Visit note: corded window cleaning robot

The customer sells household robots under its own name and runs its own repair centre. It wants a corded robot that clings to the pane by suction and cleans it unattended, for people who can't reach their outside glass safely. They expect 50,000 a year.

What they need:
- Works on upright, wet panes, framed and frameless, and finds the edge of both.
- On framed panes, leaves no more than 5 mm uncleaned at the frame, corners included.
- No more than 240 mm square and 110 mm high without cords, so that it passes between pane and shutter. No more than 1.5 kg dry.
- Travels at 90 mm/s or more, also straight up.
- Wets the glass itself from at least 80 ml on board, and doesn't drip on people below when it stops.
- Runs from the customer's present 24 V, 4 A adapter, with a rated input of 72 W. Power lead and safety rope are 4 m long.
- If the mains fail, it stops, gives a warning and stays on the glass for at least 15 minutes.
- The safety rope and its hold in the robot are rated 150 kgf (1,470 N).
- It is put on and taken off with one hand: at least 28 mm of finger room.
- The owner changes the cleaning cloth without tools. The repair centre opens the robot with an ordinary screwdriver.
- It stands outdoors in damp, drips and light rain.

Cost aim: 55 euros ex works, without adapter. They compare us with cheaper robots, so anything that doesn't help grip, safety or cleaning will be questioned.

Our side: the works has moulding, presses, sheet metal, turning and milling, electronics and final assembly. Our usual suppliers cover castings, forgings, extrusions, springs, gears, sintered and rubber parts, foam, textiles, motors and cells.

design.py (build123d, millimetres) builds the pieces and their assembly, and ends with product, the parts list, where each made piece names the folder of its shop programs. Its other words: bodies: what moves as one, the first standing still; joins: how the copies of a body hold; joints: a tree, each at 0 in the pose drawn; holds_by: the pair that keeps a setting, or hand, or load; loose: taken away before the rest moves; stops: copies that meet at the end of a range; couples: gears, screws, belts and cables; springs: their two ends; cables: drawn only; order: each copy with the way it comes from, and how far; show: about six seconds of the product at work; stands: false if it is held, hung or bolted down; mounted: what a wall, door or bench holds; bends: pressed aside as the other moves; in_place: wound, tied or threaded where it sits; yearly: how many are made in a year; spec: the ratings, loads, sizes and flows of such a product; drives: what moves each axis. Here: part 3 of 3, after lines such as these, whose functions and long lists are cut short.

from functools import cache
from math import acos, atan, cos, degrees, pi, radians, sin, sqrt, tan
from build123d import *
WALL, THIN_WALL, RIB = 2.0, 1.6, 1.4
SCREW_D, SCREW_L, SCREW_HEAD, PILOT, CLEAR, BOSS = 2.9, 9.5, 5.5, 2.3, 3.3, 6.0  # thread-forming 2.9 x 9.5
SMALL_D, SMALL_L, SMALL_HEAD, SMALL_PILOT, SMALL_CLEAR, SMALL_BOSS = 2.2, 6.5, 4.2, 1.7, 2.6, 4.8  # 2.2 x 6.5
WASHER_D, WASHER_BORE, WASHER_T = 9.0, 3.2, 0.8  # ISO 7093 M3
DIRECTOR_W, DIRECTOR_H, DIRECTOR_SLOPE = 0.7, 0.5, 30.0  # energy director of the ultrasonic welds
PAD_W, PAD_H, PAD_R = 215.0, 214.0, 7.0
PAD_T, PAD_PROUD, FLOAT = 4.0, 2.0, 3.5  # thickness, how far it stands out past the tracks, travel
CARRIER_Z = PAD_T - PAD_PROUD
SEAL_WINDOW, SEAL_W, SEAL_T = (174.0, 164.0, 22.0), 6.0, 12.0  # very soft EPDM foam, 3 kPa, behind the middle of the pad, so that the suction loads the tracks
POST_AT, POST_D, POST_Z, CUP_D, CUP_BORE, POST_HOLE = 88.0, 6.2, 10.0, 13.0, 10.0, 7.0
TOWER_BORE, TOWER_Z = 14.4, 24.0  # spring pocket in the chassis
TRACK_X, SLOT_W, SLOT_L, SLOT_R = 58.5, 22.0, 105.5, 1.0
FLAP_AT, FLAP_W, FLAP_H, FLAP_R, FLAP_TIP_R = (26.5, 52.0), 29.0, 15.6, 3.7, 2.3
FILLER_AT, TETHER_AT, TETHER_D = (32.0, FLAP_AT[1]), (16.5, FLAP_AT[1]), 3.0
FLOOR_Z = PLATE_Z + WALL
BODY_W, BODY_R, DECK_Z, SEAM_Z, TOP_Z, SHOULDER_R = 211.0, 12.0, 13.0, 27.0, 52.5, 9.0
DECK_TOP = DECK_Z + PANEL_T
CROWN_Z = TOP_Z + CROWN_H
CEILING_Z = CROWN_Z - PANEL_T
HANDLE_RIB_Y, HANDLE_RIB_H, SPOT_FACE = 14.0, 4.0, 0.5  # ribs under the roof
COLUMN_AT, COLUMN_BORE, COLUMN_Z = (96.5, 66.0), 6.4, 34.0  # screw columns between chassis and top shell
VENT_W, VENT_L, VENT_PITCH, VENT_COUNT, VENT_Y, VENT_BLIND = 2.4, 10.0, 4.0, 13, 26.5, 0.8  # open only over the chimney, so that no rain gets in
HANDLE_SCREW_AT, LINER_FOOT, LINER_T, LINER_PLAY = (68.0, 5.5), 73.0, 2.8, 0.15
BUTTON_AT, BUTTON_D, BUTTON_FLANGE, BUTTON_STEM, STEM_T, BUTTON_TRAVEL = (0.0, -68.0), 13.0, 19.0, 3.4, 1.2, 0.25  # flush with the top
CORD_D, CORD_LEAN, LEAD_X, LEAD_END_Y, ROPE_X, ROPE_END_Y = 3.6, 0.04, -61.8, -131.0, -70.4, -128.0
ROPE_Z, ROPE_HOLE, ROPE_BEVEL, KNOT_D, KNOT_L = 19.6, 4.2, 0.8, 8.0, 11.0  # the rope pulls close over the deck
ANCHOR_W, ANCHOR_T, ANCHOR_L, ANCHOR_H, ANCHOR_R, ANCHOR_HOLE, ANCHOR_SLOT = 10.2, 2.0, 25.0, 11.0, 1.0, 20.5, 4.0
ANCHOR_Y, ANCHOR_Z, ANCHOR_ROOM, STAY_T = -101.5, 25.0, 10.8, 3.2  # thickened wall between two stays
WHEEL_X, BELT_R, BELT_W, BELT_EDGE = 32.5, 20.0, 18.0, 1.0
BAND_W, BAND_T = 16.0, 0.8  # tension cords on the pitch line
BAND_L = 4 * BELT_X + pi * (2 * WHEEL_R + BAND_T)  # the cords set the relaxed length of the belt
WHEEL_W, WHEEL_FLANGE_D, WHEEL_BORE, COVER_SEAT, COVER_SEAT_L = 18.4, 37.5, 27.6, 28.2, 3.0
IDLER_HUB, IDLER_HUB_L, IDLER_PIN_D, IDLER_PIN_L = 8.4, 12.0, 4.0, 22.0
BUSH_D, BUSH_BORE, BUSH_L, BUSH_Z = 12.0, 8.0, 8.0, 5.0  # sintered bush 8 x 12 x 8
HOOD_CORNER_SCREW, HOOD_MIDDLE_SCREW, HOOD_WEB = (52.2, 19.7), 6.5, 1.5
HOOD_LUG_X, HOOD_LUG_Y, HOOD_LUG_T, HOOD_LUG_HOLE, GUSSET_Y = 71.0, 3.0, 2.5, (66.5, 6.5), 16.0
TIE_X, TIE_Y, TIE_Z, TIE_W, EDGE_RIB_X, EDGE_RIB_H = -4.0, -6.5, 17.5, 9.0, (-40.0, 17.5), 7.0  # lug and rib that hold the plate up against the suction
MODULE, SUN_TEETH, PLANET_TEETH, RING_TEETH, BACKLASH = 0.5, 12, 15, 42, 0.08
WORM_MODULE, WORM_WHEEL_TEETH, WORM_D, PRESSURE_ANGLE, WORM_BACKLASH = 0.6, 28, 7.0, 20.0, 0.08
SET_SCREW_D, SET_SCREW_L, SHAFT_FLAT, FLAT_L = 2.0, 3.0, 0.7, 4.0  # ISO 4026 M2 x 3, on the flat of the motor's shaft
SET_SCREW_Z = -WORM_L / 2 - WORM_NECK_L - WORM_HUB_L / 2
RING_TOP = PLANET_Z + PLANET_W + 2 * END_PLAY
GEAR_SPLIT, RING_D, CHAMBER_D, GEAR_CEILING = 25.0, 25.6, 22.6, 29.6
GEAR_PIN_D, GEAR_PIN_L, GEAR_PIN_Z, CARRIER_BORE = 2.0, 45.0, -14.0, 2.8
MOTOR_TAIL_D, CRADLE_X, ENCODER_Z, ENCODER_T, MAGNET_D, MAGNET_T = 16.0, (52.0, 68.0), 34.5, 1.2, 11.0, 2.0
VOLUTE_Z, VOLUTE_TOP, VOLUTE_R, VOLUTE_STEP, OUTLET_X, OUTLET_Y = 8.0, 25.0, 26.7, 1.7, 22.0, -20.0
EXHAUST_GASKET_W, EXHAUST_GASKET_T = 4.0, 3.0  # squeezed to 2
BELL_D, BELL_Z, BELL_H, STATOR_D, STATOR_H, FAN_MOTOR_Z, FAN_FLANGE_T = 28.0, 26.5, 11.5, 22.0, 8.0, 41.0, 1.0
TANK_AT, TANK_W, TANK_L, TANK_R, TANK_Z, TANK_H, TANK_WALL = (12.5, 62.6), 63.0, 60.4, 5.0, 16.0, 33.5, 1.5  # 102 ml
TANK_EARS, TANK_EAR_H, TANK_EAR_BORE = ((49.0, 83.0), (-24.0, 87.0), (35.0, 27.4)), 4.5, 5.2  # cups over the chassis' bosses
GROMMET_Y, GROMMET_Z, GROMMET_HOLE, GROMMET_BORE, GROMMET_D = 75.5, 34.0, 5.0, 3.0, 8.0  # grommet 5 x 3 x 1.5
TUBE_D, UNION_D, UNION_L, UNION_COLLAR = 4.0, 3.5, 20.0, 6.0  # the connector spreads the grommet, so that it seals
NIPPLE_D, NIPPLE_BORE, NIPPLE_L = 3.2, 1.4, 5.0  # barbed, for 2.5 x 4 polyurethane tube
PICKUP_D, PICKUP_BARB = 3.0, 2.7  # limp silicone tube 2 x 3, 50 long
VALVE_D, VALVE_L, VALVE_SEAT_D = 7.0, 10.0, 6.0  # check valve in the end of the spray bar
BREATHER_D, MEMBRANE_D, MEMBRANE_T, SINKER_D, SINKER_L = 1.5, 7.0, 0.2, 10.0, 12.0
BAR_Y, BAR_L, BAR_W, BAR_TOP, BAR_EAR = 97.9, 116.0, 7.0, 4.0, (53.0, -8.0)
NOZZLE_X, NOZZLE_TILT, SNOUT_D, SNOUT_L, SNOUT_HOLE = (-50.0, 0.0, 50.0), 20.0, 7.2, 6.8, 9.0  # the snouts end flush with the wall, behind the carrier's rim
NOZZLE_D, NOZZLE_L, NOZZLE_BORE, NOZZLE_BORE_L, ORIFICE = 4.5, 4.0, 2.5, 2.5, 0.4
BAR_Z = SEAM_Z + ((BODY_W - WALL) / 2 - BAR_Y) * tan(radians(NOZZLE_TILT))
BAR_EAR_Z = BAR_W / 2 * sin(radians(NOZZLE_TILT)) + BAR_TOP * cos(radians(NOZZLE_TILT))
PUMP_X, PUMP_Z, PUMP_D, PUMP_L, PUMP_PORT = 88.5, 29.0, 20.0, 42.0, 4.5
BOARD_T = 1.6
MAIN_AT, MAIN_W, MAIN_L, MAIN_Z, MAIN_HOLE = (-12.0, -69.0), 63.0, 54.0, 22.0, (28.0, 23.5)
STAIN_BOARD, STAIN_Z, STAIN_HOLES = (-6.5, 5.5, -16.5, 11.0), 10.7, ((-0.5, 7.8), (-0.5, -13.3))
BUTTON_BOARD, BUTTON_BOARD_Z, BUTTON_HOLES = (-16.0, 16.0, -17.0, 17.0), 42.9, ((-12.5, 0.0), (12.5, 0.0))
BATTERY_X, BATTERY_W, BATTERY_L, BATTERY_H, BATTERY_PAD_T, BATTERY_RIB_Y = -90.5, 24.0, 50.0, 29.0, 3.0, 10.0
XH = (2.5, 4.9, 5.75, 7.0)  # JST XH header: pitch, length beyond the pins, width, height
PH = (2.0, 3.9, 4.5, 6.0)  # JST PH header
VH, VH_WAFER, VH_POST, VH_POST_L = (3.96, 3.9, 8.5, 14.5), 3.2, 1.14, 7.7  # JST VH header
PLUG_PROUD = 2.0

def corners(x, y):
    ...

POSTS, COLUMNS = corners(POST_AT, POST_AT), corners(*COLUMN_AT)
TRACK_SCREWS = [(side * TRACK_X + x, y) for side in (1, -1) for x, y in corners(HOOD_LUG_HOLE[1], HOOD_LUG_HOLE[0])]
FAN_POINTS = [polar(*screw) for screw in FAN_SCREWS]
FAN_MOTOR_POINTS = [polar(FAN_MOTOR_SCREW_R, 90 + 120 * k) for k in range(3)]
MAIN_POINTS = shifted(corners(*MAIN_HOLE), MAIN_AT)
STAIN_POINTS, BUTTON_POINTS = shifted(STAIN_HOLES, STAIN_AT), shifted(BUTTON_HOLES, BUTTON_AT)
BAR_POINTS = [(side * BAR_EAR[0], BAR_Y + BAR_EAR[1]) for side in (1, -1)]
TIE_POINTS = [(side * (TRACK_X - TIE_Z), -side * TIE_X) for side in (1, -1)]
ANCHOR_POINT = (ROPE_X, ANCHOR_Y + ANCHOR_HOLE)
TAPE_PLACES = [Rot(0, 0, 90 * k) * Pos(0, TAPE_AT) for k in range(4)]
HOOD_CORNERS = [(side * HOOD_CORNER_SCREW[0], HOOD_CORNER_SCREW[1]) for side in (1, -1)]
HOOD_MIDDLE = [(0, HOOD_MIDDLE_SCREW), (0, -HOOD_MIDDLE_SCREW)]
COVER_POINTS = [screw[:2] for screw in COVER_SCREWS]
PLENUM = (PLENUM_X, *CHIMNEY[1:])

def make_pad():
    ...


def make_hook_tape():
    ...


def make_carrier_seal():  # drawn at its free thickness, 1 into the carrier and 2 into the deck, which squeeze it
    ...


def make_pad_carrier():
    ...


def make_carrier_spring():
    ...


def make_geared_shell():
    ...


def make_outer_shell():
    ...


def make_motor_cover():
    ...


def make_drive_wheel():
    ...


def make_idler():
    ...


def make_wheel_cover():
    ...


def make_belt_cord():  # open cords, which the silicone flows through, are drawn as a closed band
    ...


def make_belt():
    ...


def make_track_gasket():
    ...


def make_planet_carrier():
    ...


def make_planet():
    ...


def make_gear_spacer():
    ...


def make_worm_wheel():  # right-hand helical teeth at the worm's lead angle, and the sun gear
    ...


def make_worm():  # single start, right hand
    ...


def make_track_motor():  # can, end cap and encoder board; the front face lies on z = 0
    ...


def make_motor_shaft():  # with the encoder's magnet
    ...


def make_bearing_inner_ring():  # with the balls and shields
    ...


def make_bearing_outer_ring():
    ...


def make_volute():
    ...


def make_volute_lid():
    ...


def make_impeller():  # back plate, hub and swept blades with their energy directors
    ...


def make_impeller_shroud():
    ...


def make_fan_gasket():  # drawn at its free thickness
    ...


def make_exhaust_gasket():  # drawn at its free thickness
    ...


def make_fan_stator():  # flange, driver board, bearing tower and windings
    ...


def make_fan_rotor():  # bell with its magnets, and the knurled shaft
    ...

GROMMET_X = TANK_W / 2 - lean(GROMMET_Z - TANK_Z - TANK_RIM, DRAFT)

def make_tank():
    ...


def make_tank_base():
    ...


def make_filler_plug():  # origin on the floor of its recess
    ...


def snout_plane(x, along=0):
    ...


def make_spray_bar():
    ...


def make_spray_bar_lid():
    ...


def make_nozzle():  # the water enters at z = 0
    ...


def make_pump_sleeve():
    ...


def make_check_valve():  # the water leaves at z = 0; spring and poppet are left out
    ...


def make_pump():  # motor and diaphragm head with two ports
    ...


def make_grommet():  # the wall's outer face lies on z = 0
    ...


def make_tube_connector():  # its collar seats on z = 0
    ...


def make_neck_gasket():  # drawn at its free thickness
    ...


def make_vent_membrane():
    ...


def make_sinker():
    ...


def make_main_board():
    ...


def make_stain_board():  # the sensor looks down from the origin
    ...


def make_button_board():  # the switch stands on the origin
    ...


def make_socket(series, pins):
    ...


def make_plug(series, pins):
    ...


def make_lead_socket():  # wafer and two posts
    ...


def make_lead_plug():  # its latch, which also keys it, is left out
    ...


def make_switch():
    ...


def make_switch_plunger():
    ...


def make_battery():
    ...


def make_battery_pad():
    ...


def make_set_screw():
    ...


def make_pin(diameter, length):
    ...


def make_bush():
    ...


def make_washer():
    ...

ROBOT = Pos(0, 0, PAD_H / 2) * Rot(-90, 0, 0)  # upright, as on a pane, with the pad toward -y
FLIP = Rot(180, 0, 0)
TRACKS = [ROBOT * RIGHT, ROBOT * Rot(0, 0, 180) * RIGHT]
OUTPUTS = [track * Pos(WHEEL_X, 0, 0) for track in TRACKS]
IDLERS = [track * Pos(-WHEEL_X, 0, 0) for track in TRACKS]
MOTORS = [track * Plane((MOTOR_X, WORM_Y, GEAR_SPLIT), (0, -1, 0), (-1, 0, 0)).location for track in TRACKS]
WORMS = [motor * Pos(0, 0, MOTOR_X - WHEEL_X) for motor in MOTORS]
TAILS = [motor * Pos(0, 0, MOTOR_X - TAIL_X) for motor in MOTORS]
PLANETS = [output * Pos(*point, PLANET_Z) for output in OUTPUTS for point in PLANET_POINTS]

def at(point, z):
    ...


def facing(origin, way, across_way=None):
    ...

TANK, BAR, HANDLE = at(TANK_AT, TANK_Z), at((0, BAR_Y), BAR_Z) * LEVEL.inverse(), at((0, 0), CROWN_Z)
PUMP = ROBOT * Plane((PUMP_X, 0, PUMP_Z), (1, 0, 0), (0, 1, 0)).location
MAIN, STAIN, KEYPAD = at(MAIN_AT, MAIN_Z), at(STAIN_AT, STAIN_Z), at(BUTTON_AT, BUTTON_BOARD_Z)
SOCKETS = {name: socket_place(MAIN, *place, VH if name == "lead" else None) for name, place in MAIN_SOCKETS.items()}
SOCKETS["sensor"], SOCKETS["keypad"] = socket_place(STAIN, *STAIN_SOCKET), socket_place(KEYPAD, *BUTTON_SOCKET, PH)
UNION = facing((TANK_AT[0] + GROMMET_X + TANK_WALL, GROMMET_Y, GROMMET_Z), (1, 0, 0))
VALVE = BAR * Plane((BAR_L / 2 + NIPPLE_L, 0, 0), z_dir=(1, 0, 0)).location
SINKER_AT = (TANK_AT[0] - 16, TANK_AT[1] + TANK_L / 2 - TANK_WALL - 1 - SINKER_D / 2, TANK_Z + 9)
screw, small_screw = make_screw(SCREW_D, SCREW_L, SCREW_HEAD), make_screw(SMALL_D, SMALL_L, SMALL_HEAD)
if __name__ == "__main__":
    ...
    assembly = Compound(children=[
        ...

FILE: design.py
        at((0, 0), -PAD_PROUD) * make_pad(),  # Pad-1
        *[at((0, 0), CARRIER_Z) * place * make_hook_tape() for place in TAPE_PLACES],  # Hook tape
        ROBOT * make_pad_carrier(),  # Pad carrier-1
        at((0, 0), DECK_Z + WALL - SEAL_T) * make_carrier_seal(),  # Carrier seal-1
        *[at(p, POST_Z + WALL) * make_carrier_spring() for p in POSTS],  # Carrier spring
        *[at(p, POST_Z - WASHER_T) * make_washer() for p in POSTS],  # Stop washer
        *[track * make_geared_shell() for track in TRACKS],  # Geared shell
        *[track * make_outer_shell() for track in TRACKS],  # Outer shell
        *[track * make_motor_cover() for track in TRACKS],  # Motor cover
        *[track * make_belt() for track in TRACKS],  # Track belt
        *[track * make_belt_cord() for track in TRACKS],  # Belt cord
        *[place * make_drive_wheel() for place in OUTPUTS],  # Drive wheel
        *[place * FLIP * make_idler() for place in IDLERS],  # Idler
        *[place * Pos(0, 0, -WHEEL_W / 2) * make_wheel_cover() for place in OUTPUTS + [idler * FLIP for idler in IDLERS]],  # Wheel cover
        *[place * make_planet_carrier() for place in OUTPUTS],  # Planet carrier
        *[place * make_planet() for place in PLANETS],  # Planet
        *[place * Pos(0, 0, RING_TOP) * make_gear_spacer() for place in OUTPUTS],  # Gear spacer
        *[place * make_worm_wheel() for place in OUTPUTS],  # Worm wheel
        *[place * make_worm() for place in WORMS],  # Worm
        *[place * Pos(SHAFT_FLAT + SET_SCREW_L, 0, SET_SCREW_Z) * Rot(0, 90, 0) * make_set_screw() for place in WORMS],  # Worm set screw
        *[place * make_track_motor() for place in MOTORS],  # Track motor
        *[place * make_motor_shaft() for place in MOTORS],  # Motor shaft
        *[place * make_bearing_inner_ring() for place in TAILS],  # Bearing inner ring
        *[place * make_bearing_outer_ring() for place in TAILS],  # Bearing outer ring
        *[place * Pos(0, 0, z) * make_bush() for z in (BUSH_Z, -BUSH_Z - BUSH_L) for place in OUTPUTS],  # Bush
        *[place * Pos(0, 0, GEAR_PIN_Z) * make_pin(GEAR_PIN_D, GEAR_PIN_L) for place in OUTPUTS],  # Gear pin
        *[place * Pos(0, 0, -IDLER_PIN_L / 2) * make_pin(IDLER_PIN_D, IDLER_PIN_L) for place in IDLERS],  # Idler pin
        *[ROBOT * Rot(0, 0, turn) * Pos(TRACK_X, 0, FLOOR_Z) * make_track_gasket() for turn in (0, 180)],  # Track gasket
        at((0, 0), FLOOR_Z) * make_fan_gasket(),  # Fan gasket-1
        ROBOT * make_volute(),  # Volute-1
        ROBOT * make_volute_lid(),  # Volute lid-1
        at(((PLENUM[0] + PLENUM[1]) / 2, (PLENUM[2] + PLENUM[3]) / 2), CEILING_Z - EXHAUST_GASKET_T) * make_exhaust_gasket(),  # Exhaust gasket-1
        ROBOT * make_impeller(),  # Impeller-1
        ROBOT * make_impeller_shroud(),  # Impeller shroud-1
        ROBOT * make_fan_stator(),  # Fan stator-1
        ROBOT * make_fan_rotor(),  # Fan rotor-1
        TANK * make_tank(),  # Tank-1
        TANK * make_tank_base(),  # Tank base-1
        TANK * Pos(0, 0, TANK_H) * make_vent_membrane(),  # Vent membrane-1
        facing((TANK_AT[0] + GROMMET_X, GROMMET_Y, GROMMET_Z), (1, 0, 0)) * make_grommet(),  # Tank grommet-1
        facing(SINKER_AT, (-1, 0, 0)) * make_sinker(),  # Pick-up weight-1
        UNION * make_tube_connector(),  # Tube connector-1
        at(FILLER_AT, FLOOR_Z + WALL) * make_neck_gasket(),  # Neck gasket-1
        at(FLAP_AT, FLOOR_Z) * make_filler_plug(),  # Filler plug-1
        BAR * make_spray_bar(),  # Spray bar-1
        BAR * Pos(0, 0, BAR_TOP + DIRECTOR_H) * make_spray_bar_lid(),  # Spray bar lid-1
        VALVE * make_check_valve(),  # Check valve-1
        *[BAR * snout_plane(x, SNOUT_L - NOZZLE_L).location * make_nozzle() for x in NOZZLE_X],  # Nozzle
        PUMP * make_pump(),  # Pump-1
        PUMP * make_pump_sleeve(),  # Pump sleeve-1
        MAIN * make_main_board(),  # Main board-1
        STAIN * make_stain_board(),  # Stain sensor board-1
        KEYPAD * make_button_board(),  # Button board-1
        KEYPAD * Pos(0, 0, BOARD_T) * make_switch(),  # Switch-1
        KEYPAD * Pos(0, 0, BOARD_T) * make_switch_plunger(),  # Switch plunger-1
        at((BATTERY_X, 0), DECK_TOP) * make_battery(),  # Battery-1
        at((BATTERY_X, 0), DECK_TOP + BATTERY_H) * make_battery_pad(),  # Battery pad-1
        SOCKETS["lead"] * make_lead_socket(),  # Lead socket-1
        SOCKETS["lead"] * make_lead_plug(),  # Lead plug-1
        SOCKETS["battery"] * make_socket(XH, 3),  # Battery socket-1
        SOCKETS["battery"] * make_plug(XH, 3),  # Battery plug-1
        SOCKETS["fan"] * make_socket(XH, 4),  # Fan socket-1
        SOCKETS["fan"] * make_plug(XH, 4),  # Fan plug-1
        SOCKETS["pump"] * make_socket(PH, 2),  # Pump socket-1
        SOCKETS["pump"] * make_plug(PH, 2),  # Pump plug-1
        *[SOCKETS[name] * make_socket(PH, 6) for name in ("right motor", "left motor")],  # Motor socket
        *[SOCKETS[name] * make_plug(PH, 6) for name in ("right motor", "left motor")],  # Motor plug
        *[SOCKETS[name] * make_socket(PH, 4) for name in ("stain", "button", "sensor", "keypad")],  # Signal socket
        *[SOCKETS[name] * make_plug(PH, 4) for name in ("stain", "button", "sensor", "keypad")],  # Signal plug
        *[at(p, BELT_R + HOOD_LUG_Y + HOOD_LUG_T) * screw for p in TRACK_SCREWS],  # Track screw
        *[at(p, BELT_R + TIE_Y + HOOD_LUG_T) * screw for p in TIE_POINTS],  # Tie screw
        *[at(p, VOLUTE_TOP + THIN_WALL) * screw for p in FAN_POINTS],  # Fan screw
        at(ANCHOR_POINT, ANCHOR_Z + ANCHOR_T) * screw,  # Anchor screw-1
        *[at(p, CEILING_Z + SPOT_FACE) * FLIP * screw for p in corners(*HANDLE_SCREW_AT)],  # Handle screw
        *[at(p, COLUMN_Z - WALL) * FLIP * screw for p in COLUMNS],  # Shell screw
        *[at(p, POST_Z - WASHER_T) * FLIP * screw for p in POSTS],  # Stop screw
        *[track * Pos(*p, -HOOD_WEB - (p in HOOD_MIDDLE)) * FLIP * small_screw for track in TRACKS for p in HOOD_CORNERS + HOOD_MIDDLE],  # Hood screw
        *[track * Pos(*p, GEAR_SPLIT + HOOD_WEB) * small_screw for track in TRACKS for p in COVER_POINTS],  # Cover screw
        *[at(p, FAN_MOTOR_Z + FAN_FLANGE_T) * small_screw for p in FAN_MOTOR_POINTS],  # Fan motor screw
        *[at(p, TANK_Z + TANK_EAR_H + TANK_WALL) * small_screw for p in TANK_EARS],  # Tank screw
        *[at(p, BAR_Z + BAR_EAR_Z) * small_screw for p in BAR_POINTS],  # Spray bar screw
        *[at(p, MAIN_Z + BOARD_T) * small_screw for p in MAIN_POINTS],  # Main board screw
        *[at(p, STAIN_Z + BOARD_T) * small_screw for p in STAIN_POINTS],  # Sensor screw
        *[at(p, BUTTON_BOARD_Z) * FLIP * small_screw for p in BUTTON_POINTS],  # Button screw
    ])


# ================================================================ product
def spot(place, *point):
    return [round(v, 3) for v in (place * Pos(*point or (0, 0, 0))).position]


def way(place, *direction):
    return [round(v, 5) for v in (place * Pos(*direction)).position - place.position]


def copies(name, *numbers):
    return [f"{name}-{n}" for n in numbers]


def put(names, source=None, travel=None):
    step = {"put": [names] if isinstance(names, str) else names}
    return {**step, "from": source, "travel": travel} if source else step


def made(name, material, finish, **more):
    return {name: {"folder": name.lower().replace(" ", "_"), "material": material, "finish": finish, **more}}


def bought(name, sold_as, material, finish, grams, **more):
    return {name: {"bought": sold_as, "material": material, "finish": finish, "grams": grams, **more}}


def connector(name, sold_as, grams):
    return bought(f"{name} socket", sold_as, "PA6", "white plastic", grams) | bought(f"{name} plug", sold_as, "PA6", "white plastic", grams)


def on(place, point, direction):
    return ["body", spot(place, *point), way(place, *Vector(direction).normalized())]


def via(*stations):
    return [on(ROBOT, point, direction) for point, direction in stations]


def plug_end(name, series, sign=-1):
    return on(SOCKETS[name], (0, 0, series[3] + PLUG_PROUD), (0, 0, sign))


def cable(diameter, finish, *through):
    return {"d": diameter, "finish": finish, "through": list(through)}


def wires(diameter, pitch, colours, across_stations, *through):
    """Loose wires side by side; across_stations gives, for each station, the way in which they lie next to each other."""
    def beside(k):
        return [[body, [round(p + (k - (len(colours) - 1) / 2) * pitch * v, 3) for p, v in zip(point, way(ROBOT, *Vector(side).normalized()))], direction]
                for (body, point, direction), side in zip(through, across_stations)]

    return [cable(diameter, f"{colour} plastic", *beside(k)) for k, colour in enumerate(colours)]


TOP, GLASS = way(ROBOT, 0, 0, 1), way(ROBOT, 0, 0, -1)
GREY, GRAPHITE, BLACK, NATURAL = "#565655 plastic", "#3c3d40 plastic", "#121212 plastic", "#efece2 plastic"
SIDES = ("right", "left")

TRACK_MOTOR = "carbon-brush DC motor FK-280, 24 V, 9000 rpm, 6 W, 6 mN m rated, flatted shaft 2 x 25.5, with suppression and two-channel Hall encoder"
FAN_MOTOR = "brushless fan motor 24 V, 50 W, 36000 rpm, knurled shaft, two ball bearings, with wide-range driver and Hall tacho encoder"
SWITCH = "sprung push switch 6 x 6, 5 high, surface mount, 3.5 N, 12 V 50 mA"
TAIL_BEARING = "shielded ball bearing MR62, 2 x 6 x 2.5"
PLANETARY_RATIO = 1 + RING_TEETH / SUN_TEETH
TRACK_RPM, FAN_RPM = 60, 36000


def track_bodies(n):
    side = SIDES[n - 1]
    return {
        f"{side} drive wheel": [f"Drive wheel-{n}", f"Wheel cover-{n}", f"Planet carrier-{n}", f"Gear spacer-{n}"],
        f"{side} idler": [f"Idler-{n}", f"Wheel cover-{n + 2}"],
        f"{side} worm wheel": [f"Worm wheel-{n}"],
        f"{side} worm": [f"Worm-{n}", f"Worm set screw-{n}", f"Motor shaft-{n}", f"Bearing inner ring-{n}"],
        **{f"{side} planet {k}": [f"Planet-{3 * n - 3 + k}"] for k in (1, 2, 3)},
    }


def hinge(name, parent, child, place):
    return {"name": name, "type": "hinge", "on": parent, "moves": child, "at": spot(place), "axis": way(place, 0, 0, 1)}


def track_joints(n):
    side = SIDES[n - 1]
    return [
        hinge(f"{side} track", "body", f"{side} drive wheel", OUTPUTS[n - 1]),
        hinge(f"{side} idler", "body", f"{side} idler", IDLERS[n - 1]),
        hinge(f"{side} worm wheel", "body", f"{side} worm wheel", OUTPUTS[n - 1] * Pos(0, 0, GEAR_SPLIT)),
        hinge(f"{side} worm", "body", f"{side} worm", MOTORS[n - 1]),
        *[hinge(f"{side} planet {k}", f"{side} drive wheel", f"{side} planet {k}", PLANETS[3 * n - 4 + k]) for k in (1, 2, 3)],
    ]


def track_couples(n):
    side = SIDES[n - 1]
    return [
        {"follows": f"{side} idler", "drive": f"{side} track", "between": [f"Idler-{n}", f"Drive wheel-{n}"], "belt": f"Track belt-{n}"},  # the belt runs round, and is drawn standing
        *[{"follows": f"{side} planet {k}", "drive": f"{side} track", "ratio": -RING_TEETH / PLANET_TEETH, "between": [f"Planet-{3 * n - 3 + k}", f"Geared shell-{n}"], "planet": True} for k in (1, 2, 3)],
        {"follows": f"{side} worm wheel", "drive": f"{side} track", "ratio": PLANETARY_RATIO, "between": [f"Worm wheel-{n}", f"Planet-{3 * n - 2}"], "planet": True},
        {"follows": f"{side} worm", "drive": f"{side} worm wheel", "ratio": -WORM_WHEEL_TEETH, "between": [f"Worm-{n}", f"Worm wheel-{n}"]},
    ]


def track_joins(n):
    return [
        [f"Bush-{n}", f"Geared shell-{n}", "press"], [f"Bush-{n + 2}", f"Outer shell-{n}", "press"],
        [f"Track belt-{n}", f"Belt cord-{n}", "overmould"], [f"Wheel cover-{n}", f"Drive wheel-{n}", "snap"], [f"Wheel cover-{n + 2}", f"Idler-{n}", "snap"],
        [f"Bearing inner ring-{n}", f"Motor shaft-{n}", "glue"], [f"Track gasket-{n}", "Chassis-1", "glue"],
    ]


def track_order(n):
    inboard, outboard, along = way(TRACKS[n - 1], 0, 0, 1), way(TRACKS[n - 1], 0, 0, -1), way(MOTORS[n - 1], 0, 0, 1)
    return {"group": f"{SIDES[n - 1]} track", "steps": [
        put(f"Geared shell-{n}"),
        put(f"Bush-{n}", outboard, 20),
        put(f"Planet carrier-{n}", inboard, 35),
        put(copies("Planet", 3 * n - 2, 3 * n - 1, 3 * n), inboard, 15),
        put(f"Gear spacer-{n}", inboard, 10),
        {"group": f"{SIDES[n - 1]} motor", "steps": [
            put([f"Track motor-{n}", f"Motor shaft-{n}"]), put(f"Worm-{n}", along, 25), put(f"Worm set screw-{n}", way(MOTORS[n - 1], 1, 0, 0), 15),
            put([f"Bearing inner ring-{n}", f"Bearing outer ring-{n}"], along, 10), put(f"Worm wheel-{n}", way(TRACKS[n - 1], 0, -1, 0), 10),
        ]},
        put(f"@{SIDES[n - 1]} motor", inboard, 20),  # worm and wheel go in together, in mesh; the gear case then takes 1 g of PTFE-filled synthetic grease, NLGI 2
        put(f"Motor cover-{n}", inboard, 15),
        put(copies("Cover screw", 3 * n - 2, 3 * n - 1, 3 * n), inboard, 20),
        put([f"Gear pin-{n}", f"Idler pin-{n}"], outboard, 50),
        {"group": f"{SIDES[n - 1]} belt", "steps": [
            put(f"Belt cord-{n}"), {**put(f"Track belt-{n}"), "in_place": "poured"},  # pressed in its mould round the cords
            put(f"Drive wheel-{n}", inboard, 25), put(f"Idler-{n}", outboard, 25), put(f"Wheel cover-{n}", outboard, 20), put(f"Wheel cover-{n + 2}", inboard, 20),
        ]},
        put(f"@{SIDES[n - 1]} belt", outboard, 30),  # two grippers spread the wheels
        {"group": f"{SIDES[n - 1]} outer shell", "steps": [put(f"Outer shell-{n}"), put(f"Bush-{n + 2}", inboard, 20)]},
        put(f"@{SIDES[n - 1]} outer shell", outboard, 20),
        put(copies("Hood screw", *range(4 * n - 3, 4 * n + 1)), outboard, 20),
    ]}


MAIN_CONNECTORS = [("Lead", 1), ("Battery", 1), ("Fan", 1), ("Pump", 1), ("Motor", 1), ("Motor", 2), ("Signal", 1), ("Signal", 2)]
TAPES = copies("Hook tape", 1, 2, 3, 4)
SIGNAL_COLOURS = ("red", "black", "yellow", "white")
ENCODER_LEAD = (-8, 0, -ENCODER_Z - ENCODER_T)

product = {
    "name": "Tracked window cleaning robot",
    "yearly": 50000,
    "pieces": {
        **made("Chassis", "PC-ABS", GREY),
        **made("Top shell", "PC-ABS", GRAPHITE),
        **made("Handle", "PC-ABS", GREY),
        **made("Handle liner", "PC-ABS", BLACK),
        **made("Button", "ABS", BLACK),
        **made("Button ring", "foam", "black foam"),
        **made("Lamp lens", "PC", "clear"),
        **made("Light pipe", "PC", "#3f3f3f plastic"),  # smoked and translucent
        **made("Sensor window", "PC", "#0c0c0c plastic"),  # black to the eye, clear to infrared
        **made("Tap gasket", "foam", "black foam"),
        **made("Rope anchor", "stainless steel 304", "stainless steel"),
        **made("Pad", "fabric", "#cfcfcf fabric"),  # a laminate of microfibre, foam, airtight film and loop backing, with a stitched edge
        **made("Hook tape", "fabric", "black fabric"),
        **made("Pad carrier", "ABS", GREY),
        **made("Carrier seal", "foam", "black foam"),  # 12 free and 9 as fitted, so 25 % squeezed
        **made("Carrier spring", "stainless steel 304", "stainless steel"),
        **made("Geared shell", "PA6-GF30", BLACK),
        **made("Outer shell", "PA6-GF30", BLACK),
        **made("Motor cover", "PA6-GF30", BLACK),
        **made("Track belt", "silicone", "black rubber"),
        **made("Drive wheel", "acetal (POM)", BLACK),
        **made("Idler", "acetal (POM)", BLACK),
        **made("Wheel cover", "acetal (POM)", BLACK),
        **made("Planet carrier", "stainless steel 316", "stainless steel"),
        **made("Planet", "PA6", NATURAL),
        **made("Gear spacer", "acetal (POM)", NATURAL),
        **made("Worm wheel", "acetal (POM)", NATURAL),
        **made("Worm", "brass C360", "brass"),
        **made("Track gasket", "foam", "black foam"),
        **made("Fan gasket", "foam", "black foam"),
        **made("Volute", "PC-ABS", BLACK),
        **made("Volute lid", "PC-ABS", BLACK),
        **made("Exhaust gasket", "foam", "black foam"),
        **made("Impeller", "PBT-GF30", BLACK),
        **made("Impeller shroud", "PBT-GF30", BLACK),
        **made("Tank", "ABS", "clear"),
        **made("Tank base", "ABS", "clear"),
        **made("Neck gasket", "foam", "black foam"),
        **made("Filler plug", "silicone", "#5c5c5c rubber"),
        **made("Spray bar", "PP", BLACK),
        **made("Spray bar lid", "PP", BLACK),
        **made("Nozzle", "brass C360", "brass"),
        **made("Pump sleeve", "silicone", "#9a9a9a rubber"),
        **made("Battery pad", "foam", "black foam"),
        **made("Main board", "FR4", "green"),
        **made("Stain sensor board", "FR4", "green"),
        **made("Button board", "FR4", "green"),
        **bought("Track motor", TRACK_MOTOR, "steel", "zinc steel", 44),
        **bought("Motor shaft", TRACK_MOTOR, "steel", "steel", 2.4),
        **bought("Bearing inner ring", TAIL_BEARING, "bearing steel 100Cr6", "steel", 0.14),
        **bought("Bearing outer ring", TAIL_BEARING, "bearing steel 100Cr6", "steel", 0.16),
        **bought("Fan stator", FAN_MOTOR, "steel", "zinc steel", 42),
        **bought("Fan rotor", FAN_MOTOR, "steel", "steel", 22),
        **bought("Pump", "diaphragm water pump 24 V 3 W, 120 ml/min at 2 bar, 20 x 42", "PA6", "white plastic", 32),
        **bought("Check valve", "spring check valve against dripping, opens at 0.3 bar, barbed for 2.5 mm bore, polypropylene", "PP", "white plastic", 0.4),
        **bought("Battery", "lithium battery pack 14.8 V 0.6 Ah, 5 C, four cells, with protection board and thermistor", "PVC", "blue plastic", 72),
        **bought("Switch", SWITCH, "PA6", "black plastic", 0.25),
        **bought("Switch plunger", SWITCH, "acetal (POM)", "grey plastic", 0.03),
        **bought("Bush", "sintered bronze bush 8 x 12 x 8", "sintered bronze", "bronze", 3.3),
        **bought("Stop washer", "large washer ISO7093 M3, 9 x 0.8, stainless A2", "stainless steel 304", "stainless steel", 0.35),
        **bought("Strain relief", "moulded-on strain relief of the 24 V power lead, for a 5.2 square hole in a 2 mm wall", "PVC", "black plastic", 0.25),
        **bought("Rope knot", "stopper knot of the safety rope, braided polyamide cord 3.6, 3 kN, 25 % stretch at break", "fabric", "black fabric", 0.5),
        **bought("Belt cord", f"endless polyester cord band {BAND_W:g} x {BAND_T:g}, {BAND_L:.0f} long", "fabric", "black fabric", 2.0),
        **bought("Tank grommet", "rubber grommet for a 5 mm hole, 5 x 3, 1.5 mm panel, EPDM", "rubber EPDM", "black rubber", 0.19, flexible=True),
        **bought("Tube connector", "barbed reducing tube connector 3.5 to 2.7, 20 long, polypropylene", "PP", "white plastic", 0.14),
        **bought("Vent membrane", "self-adhesive vent membrane 7 mm, on polyester film", "PET", "white plastic", 0.02),  # porous PTFE on a ring of film
        **bought("Pick-up weight", "stainless pick-up weight with strainer, for 3 mm tube", "stainless steel 304", "stainless steel", 6.8),  # it folds its tube over and follows the water; it is drawn lying still
        **connector("Lead", "JST VH connector, 2 pins, side entry, 10 A", 0.6),
        **connector("Battery", "JST XH connector, 3 pins, 3 A", 0.25),
        **connector("Fan", "JST XH connector, 4 pins, 3 A", 0.3),
        **connector("Pump", "JST PH connector, 2 pins, 2 A", 0.1),
        **connector("Motor", "JST PH connector, 6 pins, 2 A", 0.3),
        **connector("Signal", "JST PH connector, 4 pins, 2 A", 0.2),
        "Worm set screw": {"bought": f"ISO4026 M{SET_SCREW_D:g}x{SET_SCREW_L:g}, thread lock"},
        "Gear pin": {"bought": f"ISO2338 {GEAR_PIN_D:g}x{GEAR_PIN_L:g}", "material": "stainless steel 304"},  # a ground shaft, longer than the standard lists
        "Idler pin": {"bought": f"ISO2338 {IDLER_PIN_D:g}x{IDLER_PIN_L:g}", "material": "stainless steel 304"},
        **{f"{use} screw": {"bought": f"TAPPING {SCREW_D}x{SCREW_L}"} for use in ("Track", "Tie", "Fan", "Anchor", "Handle", "Shell")},
        "Stop screw": {"bought": f"TAPPING {SCREW_D}x{SCREW_L}", "material": "stainless steel 304"},
        **{f"{use} screw": {"bought": f"TAPPING {SMALL_D}x{SMALL_L}"} for use in ("Hood", "Cover", "Fan motor", "Tank", "Spray bar", "Main board", "Sensor", "Button")},
    },
    "bodies": {
        "body": ["Chassis-1"],
        "pad carrier": ["Pad carrier-1", *TAPES],
        "pad": ["Pad-1"],
        "impeller": ["Impeller-1", "Impeller shroud-1", "Fan rotor-1"],
        "button": ["Button-1", "Switch plunger-1"],
        **track_bodies(1),
        **track_bodies(2),
    },
    "joins": [
        ["Light pipe-1", "Chassis-1", "glue"], ["Sensor window-1", "Chassis-1", "glue"], ["Lamp lens-1", "Top shell-1", "glue"], ["Button ring-1", "Top shell-1", "glue"],
        ["Exhaust gasket-1", "Top shell-1", "glue"], ["Tap gasket-1", "Main board-1", "glue"],
        *[[tape, "Pad carrier-1", "glue"] for tape in TAPES], *[[foam, "Chassis-1", "glue"] for foam in ("Carrier seal-1", "Fan gasket-1", "Neck gasket-1")], ["Battery pad-1", "Battery-1", "glue"],
        # the three welds are ultrasonic; their pieces are drawn standing on the energy directors, and sink by that height as these melt
        ["Impeller shroud-1", "Impeller-1", "weld"], ["Impeller-1", "Fan rotor-1", "press"],
        ["Tank-1", "Tank base-1", "weld"], ["Vent membrane-1", "Tank-1", "glue"], ["Tank grommet-1", "Tank-1", "snap"], ["Tube connector-1", "Tank grommet-1", "press"], ["Filler plug-1", "Chassis-1", "snap"],
        ["Spray bar lid-1", "Spray bar-1", "weld"], *[[insert, "Spray bar-1", "press"] for insert in ("Check valve-1", *copies("Nozzle", 1, 2, 3))],
        ["Pump sleeve-1", "Pump-1", "press"], ["Pump sleeve-1", "Chassis-1", "clamp"],  # the sleeve is stretched over the pump, and both shells squeeze it
        *[[f"{name} socket-{n}", "Main board-1", "solder"] for name, n in MAIN_CONNECTORS],
        ["Signal socket-3", "Stain sensor board-1", "solder"], ["Signal socket-4", "Button board-1", "solder"], ["Switch-1", "Button board-1", "solder"],
        *track_joins(1), *track_joins(2),
    ],
    "joints": [
        *track_joints(1), *track_joints(2),
        hinge("fan", "body", "impeller", at((0, 0), BELL_Z)),
        {"name": "pad float", "type": "slide", "on": "body", "moves": "pad carrier", "at": spot(ROBOT, 0, 0, POST_Z), "axis": TOP, "range": [0, FLOAT]},  # four like springs balance it; it may tilt a little on its loose posts
        {"name": "pad off", "type": "slide", "on": "pad carrier", "moves": "pad", "at": spot(ROBOT), "axis": GLASS, "range": [0, 20], "loose": True},  # it sticks by hook and loop, and is peeled off
        {"name": "button", "type": "slide", "on": "body", "moves": "button", "at": spot(ROBOT, *BUTTON_AT, CROWN_Z), "axis": GLASS, "range": [0, BUTTON_TRAVEL], "holds_by": ["Switch plunger-1", "Switch-1"]},
    ],
    "stops": [
        {"joint": "pad float", "at": 0, "between": ["Pad carrier-1", "Stop washer-1"]},
        {"joint": "pad float", "at": FLOAT, "between": ["Pad carrier-1", "Chassis-1"]},
    ],
    "couples": [*track_couples(1), *track_couples(2)],
    "springs": [{"copy": f"Carrier spring-{k + 1}", "from": ["pad carrier", spot(ROBOT, *p, POST_Z + WALL)], "to": ["body", spot(ROBOT, *p, TOWER_Z)]} for k, p in enumerate(POSTS)],
    "bends": [["Carrier seal-1", "Pad carrier-1"]],
    # Greased, the gearing of 126 to 1 passes 42 %. A track gives 0.2 N m at 60 rpm, and its rated torque at 54 rpm from 5.7 mN m at the motor;
    "drives": [
        *[{"joint": f"{side} track", "by": [f"Track motor-{k + 1}", f"Motor shaft-{k + 1}"], "rated": 0.3, "peak": 0.8, "speed": 6 * TRACK_RPM} for k, side in enumerate(SIDES)],
        {"joint": "fan", "by": ["Fan stator-1", "Fan rotor-1"], "rated": 0.011, "peak": 0.02, "speed": 6 * FAN_RPM},
    ],
    # Rails: 24 V 4 A from the outside adapter, by the lead, through a 5 A fuse and an ideal diode to the motor rail; all loads at their peaks take 3.85 A.
    # When the mains fail, a step-up converter holds that rail at 21.5 V from the 14.8 V 0.6 Ah pack, behind a switch that the controller holds: the
    # tracks stop, and the fan keeps 3 kPa on 18 W for 20 minutes. The charger gives 0.28 A up to 16.8 V, and reads the pack's thermistor.
    # A step-down converter gives 3.3 V 0.6 A.
    # Track motors: a DRV8870 bridge each, 0.27 A running and 0.65 A at most; a six-core lead carries power and the encoder's 3.3 V, A and B.
    # The controller reads each bridge's shunt: the current nearly doubles at a window frame. A drop of suction marks a frameless edge.
    # Fan: its own driver on the motor rail, 2.1 A at most; a four-core lead carries power, speed command and tacho.
    # Pump: a low-side MOSFET with a diode, 0.13 A, two wires. Battery: three wires, one for the thermistor.
    # Stain sensor (I2C) and button with its lamp: 3.3 V, four cores each. Pressure sensor, inertial sensor and buzzer are on the main board.
    # A short press of the button stops tracks and pump; only a long press stops the fan and lets go of the pack, so that the robot can't fall.
    # Lead and rope are 4 m long and are drawn cut short; the tubes are pushed over their nipples and are drawn up to the tips
    "cables": [
        cable(CORD_D, "black rubber", *via(((LEAD_X - 1, LEAD_END_Y, SEAM_Z), (CORD_LEAN, 1, 0)), ((LEAD_X, -108, SEAM_Z), (0, 1, 0)), ((LEAD_X, -99.5, SEAM_Z), (0, 1, 0))), plug_end("lead", VH)),  # power lead
        cable(CORD_D, "black fabric", *via(((ROPE_X - 1, ROPE_END_Y, ROPE_Z), (CORD_LEAN, 1, 0)), ((ROPE_X, -107, ROPE_Z), (0, 1, 0)), ((ROPE_X, ANCHOR_Y + ANCHOR_T + KNOT_L, ROPE_Z), (0, 1, 0)))),  # safety rope
        *wires(1.6, XH[0], ("red", "black", "yellow"), ((1, 0, 0), (1, 0.5, 0), (0, 1, 0), (0, 1, 0)),
               *via(((BATTERY_X + 4, -BATTERY_L / 2, 39), (0, -1, 0)), ((-81, -58, 41), (0.5, -1, 0)), ((-50, -74.5, 42.5), (1, 0, 0))), plug_end("battery", XH)),
        cable(3.2, "grey plastic", on(MOTORS[0], ENCODER_LEAD, (0, 0, -1)), *via(((25, -91, 40), (-1, 0, 0)), ((16, -82, 40), (0, 1, 0))), plug_end("right motor", PH)),
        cable(3.2, "grey plastic", on(MOTORS[1], ENCODER_LEAD, (0, 0, -1)), *via(((-42.5, 91, 40), (-1, 0, 0)), ((-75, 66, 38), (0, -1, 0)), ((-75, -51, 36), (0, -1, 0)), ((-62, -62, 39), (1, 0, 0.2)), ((-49, -60, 40.5), (1, 0, 0))), plug_end("left motor", PH)),
        cable(3.2, "black plastic", *via(((-8, -10, FAN_MOTOR_Z + 3), (0, -1, 0)), ((-8, -33, 45), (0, -1, 0))), plug_end("fan", XH)),
        *wires(1.3, PH[0], ("red", "black"), ((-1, 0, 0), (-1, 0.2, 0), (-0.1, 1, 0), (0.5, 1, 0), (0, 1, 0)),
               on(PUMP, (-5, -4, -PUMP_L / 2), (0, 0, -1)), *via(((80, -62, 36), (-0.2, -1, 0.1)), ((52, -95, 44), (-1, -0.1, 0)), ((28, -90, 44), (-1, 0.5, 0))), plug_end("pump", PH)),
        *wires(1.2, PH[0], SIGNAL_COLOURS, [(1, 0, 0)] * 4, plug_end("sensor", PH, 1), *via(((-37, -31.8, 31), (0, 0, 1)), ((-33.2, -38.9, 39.6), (0.53, -1, 0))), plug_end("stain", PH)),
        cable(3.2, "grey plastic", plug_end("keypad", PH, 1), *via(((-10, -96.5, 45), (-1, 0, -0.2)), ((-23, -84, 41.5), (-0.2, 1, -0.2)), ((-24, -68, 39), (0, 1, -0.1)), ((-11, -56, 38), (1, 0, 0)),
                                                                   ((2.5, -68, 38.5), (0.1, -1, 0)), ((4.5, -83.5, 40), (0, -1, 0))), plug_end("button", PH)),  # four-core button lead, with a loop for opening the body
        cable(PICKUP_D, "clear", *via(((SINKER_AT[0] - SINKER_L, *SINKER_AT[1:]), (1, 0, 0)), (SINKER_AT, (1, 0, 0)), ((20, 84, 40), (1, -0.4, 0))), on(UNION, (0, 0, -UNION_L / 2), (0, 0, 1))),  # pick-up tube
        cable(TUBE_D, "clear", on(UNION, (0, 0, UNION_L / 2), (0, 0, 1)), *via(((79, 54, 32), (0.1, -1, -0.1))), on(PUMP, (-PUMP_PORT, 0, PUMP_L / 2 + NIPPLE_L), (0, 0, -1))),  # suction tube
        cable(TUBE_D, "clear", on(PUMP, (PUMP_PORT, 0, PUMP_L / 2 + NIPPLE_L), (0, 0, 1)), *via(((87, 62, 33), (0, 1, 0)), ((91, 85, 31), (0, 1, -0.1))), on(VALVE, (0, 0, VALVE_L + NIPPLE_L), (0, 0, -1))),  # delivery tube
    ],
    "order": [
        put("Chassis-1"),
        put("Sensor window-1", GLASS, 10),
        put(["Light pipe-1", "Fan gasket-1", "Neck gasket-1", *copies("Track gasket", 1, 2)], TOP, 35),
        {"group": "stain sensor", "steps": [put("Stain sensor board-1"), put("Signal socket-3", TOP, 10), put("Signal plug-3", TOP, 10)]},
        put("@stain sensor", TOP, 30),
        put(copies("Sensor screw", 1, 2), TOP, 30),
        track_order(1), put("@right track", TOP, 40),
        track_order(2), put("@left track", TOP, 40),
        put(copies("Track screw", *range(1, 9)) + copies("Tie screw", 1, 2), TOP, 40),
        put("Volute-1", TOP, 50),
        {"group": "fan", "steps": [
            put("Volute lid-1"), put(["Fan stator-1", "Fan rotor-1"], TOP, 40), put(copies("Fan motor screw", 1, 2, 3), TOP, 20),
            {"group": "impeller", "steps": [put("Impeller-1"), put("Impeller shroud-1", GLASS, 10)]}, put("@impeller", GLASS, 15),
        ]},  # the fan is then run on a balancing machine, and the shroud's rim is milled to grade G6.3
        put("@fan", TOP, 45),
        put(copies("Fan screw", 1, 2, 3), TOP, 40),
        {"group": "tank", "steps": [
            put("Tank-1"), put("Tank grommet-1", way(ROBOT, 1, 0, 0), 10), put("Tube connector-1", way(ROBOT, 1, 0, 0), 15),
            put("Vent membrane-1", TOP, 5), put("Pick-up weight-1", GLASS, 20), put("Tank base-1", GLASS, 10),
        ]},
        put("@tank", TOP, 50),
        put(copies("Tank screw", 1, 2, 3), TOP, 45),
        {"group": "spray bar", "steps": [put("Spray bar-1"), put("Spray bar lid-1", way(BAR, 0, 0, 1), 5), put(copies("Nozzle", 1, 2, 3), way(BAR, 0, 1, 0), 10), put("Check valve-1", way(BAR, 1, 0, 0), 10)]},
        put("@spray bar", TOP, 35),
        put(copies("Spray bar screw", 1, 2), TOP, 30),
        {"group": "pump", "steps": [put("Pump-1"), put("Pump sleeve-1", way(PUMP, 0, 0, -1), 40)]},
        put("@pump", TOP, 40),
        {**put("Rope knot-1"), "in_place": "tied"},  # the rope's end is threaded in through the wall first
        put("Rope anchor-1", TOP, 40),
        put("Anchor screw-1", TOP, 40),
        put("Strain relief-1", TOP, 40),
        {"group": "main board", "steps": [put("Main board-1"), put([f"{name} socket-{n}" for name, n in MAIN_CONNECTORS], TOP, 10), put("Tap gasket-1", GLASS, 10)]},
        put("@main board", TOP, 40),
        put(copies("Main board screw", 1, 2, 3, 4), TOP, 40),
        put("Battery-1", TOP, 40),
        put("Battery pad-1", TOP, 15),
        put("Lead plug-1", way(SOCKETS["lead"], 0, 0, 1), 10),
        put([f"{name} plug-{n}" for name, n in MAIN_CONNECTORS[1:]], TOP, 30),
        {"group": "top", "steps": [
            put("Top shell-1"), put(["Lamp lens-1", "Button ring-1", "Exhaust gasket-1"], GLASS, 35), put("Button-1", GLASS, 35),
            {"group": "handle", "steps": [put("Handle-1"), put("Handle liner-1", GLASS, 25)]}, put("@handle", TOP, 10), put(copies("Handle screw", 1, 2, 3, 4), GLASS, 35),
            {"group": "button board", "steps": [put("Button board-1"), put(["Switch-1", "Switch plunger-1"], TOP, 10), put("Signal socket-4", TOP, 10), put("Signal plug-4", way(SOCKETS["keypad"], 0, 0, 1), 10)]},
            put("@button board", GLASS, 30), put(copies("Button screw", 1, 2), GLASS, 30),
        ]},
        put("@top", TOP, 35),
        put(copies("Shell screw", 1, 2, 3, 4), GLASS, 45),
        put(["Carrier seal-1", *copies("Carrier spring", 1, 2, 3, 4)], GLASS, 30),
        {"group": "carrier", "steps": [put("Pad carrier-1"), put(TAPES, GLASS, 10)]},
        put("@carrier", GLASS, 20),
        put(copies("Stop washer", 1, 2, 3, 4), GLASS, 15),
        put(copies("Stop screw", 1, 2, 3, 4), GLASS, 25),
        put(["Pad-1", "Filler plug-1"], GLASS, 20),
    ],
    "show": [
        {"move": {"button": BUTTON_TRAVEL}, "seconds": 0.3},
        {"light": True, "move": {"button": 0, "fan": 1080, "pad float": PAD_PROUD}, "seconds": 1},
        {"move": {"fan": 3240, "right track": 720, "left track": -720}, "seconds": 2, "steady": True},
        {"move": {"fan": 4320, "right track": 1020, "left track": -420}, "seconds": 1, "steady": True},
        {"move": {"fan": 5940, "right track": 1560, "left track": -960}, "seconds": 1.5, "steady": True},
        {"move": {"fan": 6480, "pad float": 0}, "seconds": 0.7},
    ],
    "stands": False,
    "mounted": copies("Track belt", 1, 2),  # nothing bolts it down: the suction presses its tracks on the pane, and their grip carries it
    "spec": {
        "size": [PAD_W, None, None], "volts": 24, "watts": 72, "rpm": FAN_RPM,
        "grams": 1300,
        "loads": [{"on": "Rope anchor-1", "newtons": 1470, "way": way(ROBOT, 0, -1, 0), "at": spot(ROBOT, ROPE_X, ANCHOR_Y + ANCHOR_T, ROPE_Z)}],  # rope and anchor are rated 150 kgf
        "flows": [{"of": "air", "bar": 0.03, "in": spot(ROBOT, 0, 0, FLOOR_Z), "out": spot(ROBOT, OUTLET_X - VENT_PITCH * 1.5, -VENT_Y, CEILING_Z + 1)}],
    },
}
